Subject: Flexible coupling for our pump lines

Hello,

We build small vacuum coating machines. On each one a pump shakes the chamber through rigid pipe, and the pipe ends never quite line up. We need a short flexible hose between them, 2,000 a year, at a works cost of about 60 euros.

Both ends must fit our ISO 2861 KF50 parts: flange 75 mm across, rim 3 mm, back cone 15 degrees, hub no more than 57 mm, recess 52.2 mm across and 2.5 mm deep. The centering rings have a 3.9 mm web and a 55 x 5 mm O-ring. The clamps are 16 mm wide. We supply rings and clamps. The pipes are set for a hose 101.6 mm long, face to face, within 2 mm.

From that length it must squeeze 10 mm, stretch 7 mm or bend 10 degrees, though not all at once. The line warms and cools all day, so allow for 8,000 full strokes. One fitter has to squeeze it 4 mm by hand with less than 80 N. A 44 mm plug must pass through it when straight.

Inside is vacuum, air, nitrogen or argon; outside is the atmosphere. Helium leakage may be 1e-7 mbar l/s at most. We bake the line at 120 °C. The pipe anchors hold 400 N along the line. Half the hose hangs on a light valve, so keep it under 300 g.

Our sister company, a vacuum fittings shop, will make it. Its present tooling for corrugated tube always finishes on an outer crest, and leaves at most 1.9 mm of straight tube between folds. The shop lets such folds open by a tenth of their pitch at most. There is no money for new tooling.

Regards,
Purchasing, coating machines

## Design

**What the line asks of the hose**

The ends are fixed by KF50 and the length by the pipes. What remains is to fit enough flexible wall between two flanges, keep it soft enough for one hand, and join it without a leak. Three cases size it:

- one atmosphere on the outside of the wall;
- 17 mm of total stroke, 8,000 times;
- the atmosphere's thrust, plus the spring pull of a stretched hose, on the anchors.

**1. A formed bellows, not a stack of welded discs**

Welded discs would give more travel in the same length. But 15 folds need 30 discs and 29 ring welds before the ends are joined. At 60 euros that is too much welding and too many places to leak. A bellows formed from one tube has a single lengthwise seam and two end welds, and it uses the shop's present tooling. It wins on cost.

A rubber hose would be soft and cheap, but its gas load and permeation don't suit the leak limit and the bake. Everything here is stainless steel.

**2. Short hubs, to leave the length to the folds**

Flanges with ordinary pipe stubs are the obvious ends. If each took 25 mm, 51.6 mm would remain: ten folds at 5.2 mm pitch. Opened by a tenth, they give 5.2 mm of stretch, and 7 mm is needed. The longer hubs would also bring the hose to about 300 g, right at the limit.

So each flange, hub included, is 12.8 mm long. That leaves 76 mm between the hubs. A 16 mm clamp centred on the 3.9 mm web reaches 8 − 1.95 = 6.05 mm behind the seal face, so 6.75 mm of hub stays clear between clamp and folds.

**3. Fifteen folds at 5.2 mm**

Fifteen folds make 78 mm of pitch, and a tenth of that is 7.8 mm. The bellows is formed 0.2 mm overlong, so the rated stretch from 101.6 mm is 8 mm. Twelve folds would reach only 6.2 + 0.2 = 6.4 mm.

The rated squeeze is 12.5 mm, or 0.83 mm per fold. The rated bend is 14 degrees. That moves the crests by 31.25 × 0.244 = 7.6 mm, inside the 8 mm of stretch; that full bend still has to be tested. At 15 degrees they would move 31.25 × 0.262 = 8.2 mm and open the folds past the shop's tenth. Squeeze, stretch and bend draw on the same travel.

**4. Fold height and wall**

The tube is 49 mm inside, which passes the 44 mm plug with room for a weld bead. The crests are 62.5 mm across, 1.28 times the bore. I keep this ratio below about 1.3 so that the wall isn't drawn too thin in forming.

The ply is 0.15 mm, held between two limits:

- **Pressure.** A fold's side wall spans about 6.6 mm. As a strip held at both edges it sees 0.101 × 6.6² / (2 × 0.15²) = 98 MPa, against about 170 MPa yield for annealed 316L, or about 140 MPa at the 120 °C bake. Forming thins the crest to about 0.15 × √(49 / 62.5) = 0.13 mm, which raises the stress to 125 MPa. At 0.10 mm it would see 220 MPa.
- **Hand force.** I estimate 11 to 13 N/mm, so 4 mm takes at most 52 N. Stiffness grows with the cube of thickness: a 0.20 mm ply would need about 104 to 123 N, over the 80 N limit.

Lower folds would also be too stiff. Crests of 58 mm would cut the fold height from 6.75 to 4.5 mm and make the hose more than three times as stiff.

The bellows is 316L: ductile enough for the folds, and low enough in carbon to weld well.

**5. No tie rods: the pipes hold the length**

The mean diameter is 55.75 mm, so the atmosphere pushes the ends together with 2,441 mm² × 0.101 N/mm² = 247 N. At full stretch the hose is 7.8 mm beyond its free length, and the spring adds up to 7.8 × 13 = 101 N. The sum, 348 N, is within the 400 N of the anchors.

Tie rods could carry this thrust too, but the anchors already do, and rods would add lugs, nuts and cost. The hose therefore has no stops of its own and must never be pumped down unanchored.

**6. A weld lip that backs a very short cuff**

The tooling finishes on a crest, 62.5 mm across, which a hub of 57 mm at most can't reach. So 16 folds are formed, 83.2 mm long without the extra 0.2 mm, and 1.7 mm is cut from each end. This leaves 15 whole folds and a 1.9 mm cuff of plain tube at each end, 79.8 mm in all.

A 0.15 mm cuff won't stay round by itself. It slips into a lip in the hub's end, 49.35 mm across for a 49.3 mm cuff: 0.05 mm of play on the diameter. A 0.5 mm radius leads it in. The cuff's edge is set flush with the lip, 10.9 mm from the seal face, which brings the foot of the first fold level with the hub's end.

A weld on the outside would be easier to reach, but would leave the lap between cuff and hub open to the vacuum as a gas trap. The weld is made from inside. The lip stands 0.325 mm proud of the 50 mm bore and melts onto the cuff's edge as its own filler. The lap behind opens to the air.

**7. One flange for both ends**

The two flanges are identical, so the shop sets up for one part and makes 4,000 a year. They are 304, which costs less than 316L and suits these dry gases. The hub is 54 mm outside, below the 57 mm limit, with a 2 mm wall that a collet can grip.

**How each piece is made**

- **Flange:** turned from heavy-wall tube. Hub, cone, rim and weld lip come first; seal face, recess and bore follow with the hub in a collet. This asks for a plain length of hub and a 1.1 mm radius where the cone meets it.
- **Bellows:** strip is rolled and seam welded to a tube, then hydroformed between the present dies, which leave small flats on crests and roots. The ends are trimmed on the lathe and the cuff edges ground square.
- **Welds:** by laser, with the work turning in a jig and argon on both sides. There is no added filler.
- **Bought parts:** none in the hose. Rings, O-rings and clamps belong to the line.

**Order of assembly**

1. Gauge and degrease the three pieces.
2. Lay one flange face down in the jig.
3. Slip in the lower cuff until its edge is flush with the lip, and hold it there in the jig.
4. Slip the second flange over the upper cuff, parallel and in line.
5. Weld each lip to its cuff, aiming in through that end.
6. Clean, dry, helium test, cap and bag.

**Check against the brief**

| Target | Verdict |
|---|---|
| KF50 ends | Met: 75 mm, 3 mm rim, 15 degrees, 52.2 x 2.5 mm recess, 54 mm hub |
| 101.6 mm within 2 mm | Met: 101.8 mm left free |
| Stretch 7 mm | Met: rated 8 mm |
| Squeeze 10 mm | To be tested: rated 12.5 mm, with an estimated 2 mm left between crests |
| Bend 10 degrees | Met: a crest moves 31.25 × 0.175 = 5.5 mm, inside the rated travel both ways |
| 8,000 strokes | To be tested |
| Pump's shaking, pipes out of line | Not shown: the shake passed on has to be measured on a machine; sideways offset uses the same travel, and its size must be asked of the buyer |
| 4 mm under 80 N | To be tested: estimate 52 N |
| 44 mm plug | Met: 49 mm |
| Leak 1e-7 mbar l/s | To be tested on every hose, with 1e-8 as the shop's limit |
| 120 °C bake | Met: all stainless, rated 150 °C; the thinned wall sees 125 MPa against about 140 MPa hot yield |
| Anchors 400 N | To be tested with the spring rate: estimate 348 N |
| Under 300 g | Met: 258 g |
| 60 euros | Not costed: the shop has to work out the cost before release; the formed bellows, present tooling, single flange design and filler-free welds serve it |

The weak spot is the end weld. It lies only 1.9 mm from the first fold and shares its bending. A longer cuff would relieve it but needs new dies, so the first lot gets a cycle test. At full squeeze under vacuum the folds may also take a slight set, and the end walls only just clear the hubs. So that test must include full squeeze under vacuum, with the free length and this gap measured, before the hose is released.

design.py (build123d, millimetres) builds the pieces and their assembly, and ends with product, the parts list, where each made piece names the folder of its shop programs. Its other words: bodies: what moves as one, the first standing still; joins: how the copies of a body hold; joints: a tree, each at 0 in the pose drawn; holds_by: the pair that keeps a setting, or hand, or load; springs: their two ends; order: each copy with the way it comes from, and how far; show: about six seconds of the product at work; flexes: a piece that bends as the hinge; yearly: how many are made in a year; spec: the ratings, loads, sizes and flows of such a product; turn: leaves its place by turning.

FILE: design.py
"""KF50 bellows hose: a hydroformed stainless bellows whose cuffs are welded in two turned flanges."""
from math import radians, tan

from build123d import *


LENGTH = 101.6  # face to face

# Seal face, recess and clamp cone: ISO 2861 KF50
FLANGE_D = 75
RIM = 3
CONE_ANGLE = 15
RECESS_D = 52.2
RECESS_DEPTH = 2.5

# Hub
FLANGE_LENGTH = 12.8
BORE_D = 50
HUB_D = 54
HUB_FILLET = 1.1
EDGE_BREAK = 0.3

# Bellows
CREST_D = 62.5
ROOT_D = 49  # inside: the bore of the tube that it is formed from
FOLDS = 15
PITCH = 5.2
FOLD_WIDTH = 2.4  # outside, across the two side walls
PLY = 0.15
CUFF = 1.9  # plain tube at each end, as long as the dies leave it in a root
SQUEEZE = 12.5  # rated travel
STRETCH = 8  # rated travel
BEND = 14  # rated angle, each way: more would open the folds past a tenth
OVERLENGTH = 0.2  # it is formed this much long, so that full stretch opens the folds by a tenth at most

# Weld lip: a land in the hub's end, which centres and backs the cuff and ends flush with its edge
CUFF_PLAY = 0.05
LIP_MOUTH = 0.5  # radius that leads the cuff in

CONE_TOP = RIM + (FLANGE_D - HUB_D) / 2 * tan(radians(CONE_ANGLE))
CUFF_D = ROOT_D + 2 * PLY
LIP_D = CUFF_D + CUFF_PLAY
WELD_Z = FLANGE_LENGTH - CUFF
# The dies end on a crest: the spare half fold at each end is cut off at the cuff
FORMED_FOLDS = FOLDS + 1
FORMED_LENGTH = FORMED_FOLDS * PITCH
BELLOWS_Z = (LENGTH - FORMED_LENGTH) / 2
TRIM = WELD_Z - BELLOWS_Z


def corners(sketch, *places):
    """The corners of a half section that lie at these (diameter, height) places."""
    return [sketch.vertices().sort_by_distance((d / 2, z, 0))[0] for d, z in places]


def make_flange():
    """Seal face on z = 0, hub upward."""
    with BuildPart() as flange:
        with BuildSketch(Plane.XZ) as section:
            outline = [
                (BORE_D, RECESS_DEPTH), (RECESS_D, RECESS_DEPTH), (RECESS_D, 0),  # centering ring's recess
                (FLANGE_D, 0), (FLANGE_D, RIM), (HUB_D, CONE_TOP),  # seal face, rim and clamp cone
                (HUB_D, FLANGE_LENGTH), (LIP_D, FLANGE_LENGTH),  # hub
                (LIP_D, WELD_Z), (BORE_D, WELD_Z),  # weld lip
            ]
            Polygon(*[(d / 2, z) for d, z in outline], align=None)
            fillet(corners(section, (HUB_D, CONE_TOP)), HUB_FILLET)
            fillet(corners(section, (LIP_D, FLANGE_LENGTH)), LIP_MOUTH)
            fillet(corners(section, (FLANGE_D, RIM)), EDGE_BREAK)
            chamfer(corners(section, (FLANGE_D, 0), (RECESS_D, 0), (HUB_D, FLANGE_LENGTH)), EDGE_BREAK)
        revolve(axis=Axis.Z)
    return flange.part


def fold_surface(inset):
    """The (radius, height) places from cuff edge to cuff edge, this deep in the ply from its outer surface."""
    root, crest = CUFF_D / 2 - inset, CREST_D / 2 - inset
    wall = FOLD_WIDTH / 2 - inset
    # The dies form the crests and roots with flats, not fully round. Each bend is drawn as a 45 degree facet
    bend = (PITCH - FOLD_WIDTH - CUFF) / 2
    change = (2 - 2 ** 0.5) * inset  # keeps the ply even round the bends
    foot, shoulder = bend + change, bend - change
    side = [(root, wall + foot), (root + foot, wall), (crest - shoulder, wall), (crest, wall - shoulder)]
    places = [(root, TRIM)]
    for i in range(1, FORMED_FOLDS):
        places += [(r, i * PITCH - w) for r, w in side]
        places += [(r, i * PITCH + w) for r, w in reversed(side)]
    return places + [(root, FORMED_LENGTH - TRIM)]


def make_bellows():
    """Along z, with z = 0 where the formed length began before trimming."""
    with BuildPart() as bellows:
        with BuildSketch(Plane.XZ):
            Polygon(*fold_surface(0), *reversed(fold_surface(PLY)), align=None)
        revolve(axis=Axis.Z)
    return bellows.part


if __name__ == "__main__":
    flange = make_flange()
    assembly = Compound(children=[
        Location((0, 0, 0)) * flange,  # Flange-1
        Location((0, 0, BELLOWS_Z)) * make_bellows(),  # Bellows-1
        Location((0, 0, LENGTH), (180, 0, 0)) * flange,  # Flange-2
    ])

COPIES = ["Flange-1", "Bellows-1", "Flange-2"]
product = {
    "name": "KF50 stainless bellows hose",
    "yearly": 2000,
    "pieces": {
        "Flange": {"folder": "flange", "material": "stainless steel 304", "finish": "stainless"},
        "Bellows": {"folder": "bellows", "material": "stainless steel 316L", "finish": "stainless"},
    },
    # The bellows is fast to both ends and flexes between them
    "bodies": {"fixed end": ["Flange-1", "Bellows-1"], "free end": ["Flange-2"]},
    # Laser welds all round, from the vacuum side, under argon: the lip melts onto the cuff's edge as its filler.
    # The lap behind each bead opens to the air. Helium leak tested
    "joins": [["Bellows-1", "Flange-1", "weld"], ["Bellows-1", "Flange-2", "weld"]],
    # The bellows is guide and return spring. It has no stops: the anchored pipes keep it within its rated travel
    # It bends in any plane and also offsets sideways; squeeze, stretch and bend share one travel
    "joints": [{"name": "flex", "type": "turn-slide", "on": "fixed end", "moves": "free end",
                "at": [0, 0, LENGTH / 2], "axis": [0, 0, 1], "about": [0, 1, 0],
                "range": {"slide": [-SQUEEZE, STRETCH], "turn": [-BEND, BEND]},
                "flexes": "Bellows-1", "holds_by": "load"}],  # the pipes set it; free, its own spring holds it
    "springs": [{"copy": "Bellows-1", "from": ["fixed end", [0, 0, WELD_Z]],
                 "to": ["free end", [0, 0, LENGTH - WELD_Z]]}],
    "order": [
        {"put": ["Flange-1"]},
        {"put": ["Bellows-1"], "from": [0, 0, 1], "travel": 20},
        {"put": ["Flange-2"], "from": [0, 0, 1], "travel": 20},
    ],
    "show": [
        {"move": {"flex.slide": -SQUEEZE}, "seconds": 1},
        {"move": {"flex.slide": STRETCH}, "seconds": 1.4},
        {"move": {"flex.slide": 0}, "seconds": 0.6},
        {"move": {"flex.turn": BEND}, "seconds": 0.8},
        {"move": {"flex.turn": -BEND}, "seconds": 1.4},
        {"move": {"flex.turn": 0}, "seconds": 0.8},
    ],
    "spec": {
        "size": [FLANGE_D, FLANGE_D, LENGTH],
        "grams": 258,
        "mates": [["Flange-1", "KF50 flange", [0, 0, 0], [0, 0, -1]],
                  ["Flange-2", "KF50 flange", [0, 0, LENGTH], [0, 0, 1]]],
        "vacuum": COPIES,
        "wetted": COPIES,
        "meets": ["air", "N2", "Ar"],
        "mbar": 1e-8,
        "bake_c": 150,
        "range_c": [20, 150],
        # Each "bar" is the atmosphere outside against vacuum inside
        "bar": 1,
        "loads": [{"in": "Bellows-1", "bar": 1},
                  {"on": "Flange-1", "newtons": 260, "way": [0, 0, 1]}],  # the atmosphere's thrust on an anchored end
        "flows": [{"of": "air", "bar": 1, "in": [0, 0, RECESS_DEPTH], "out": [0, 0, LENGTH - RECESS_DEPTH], "bore": 48}],
    },
}
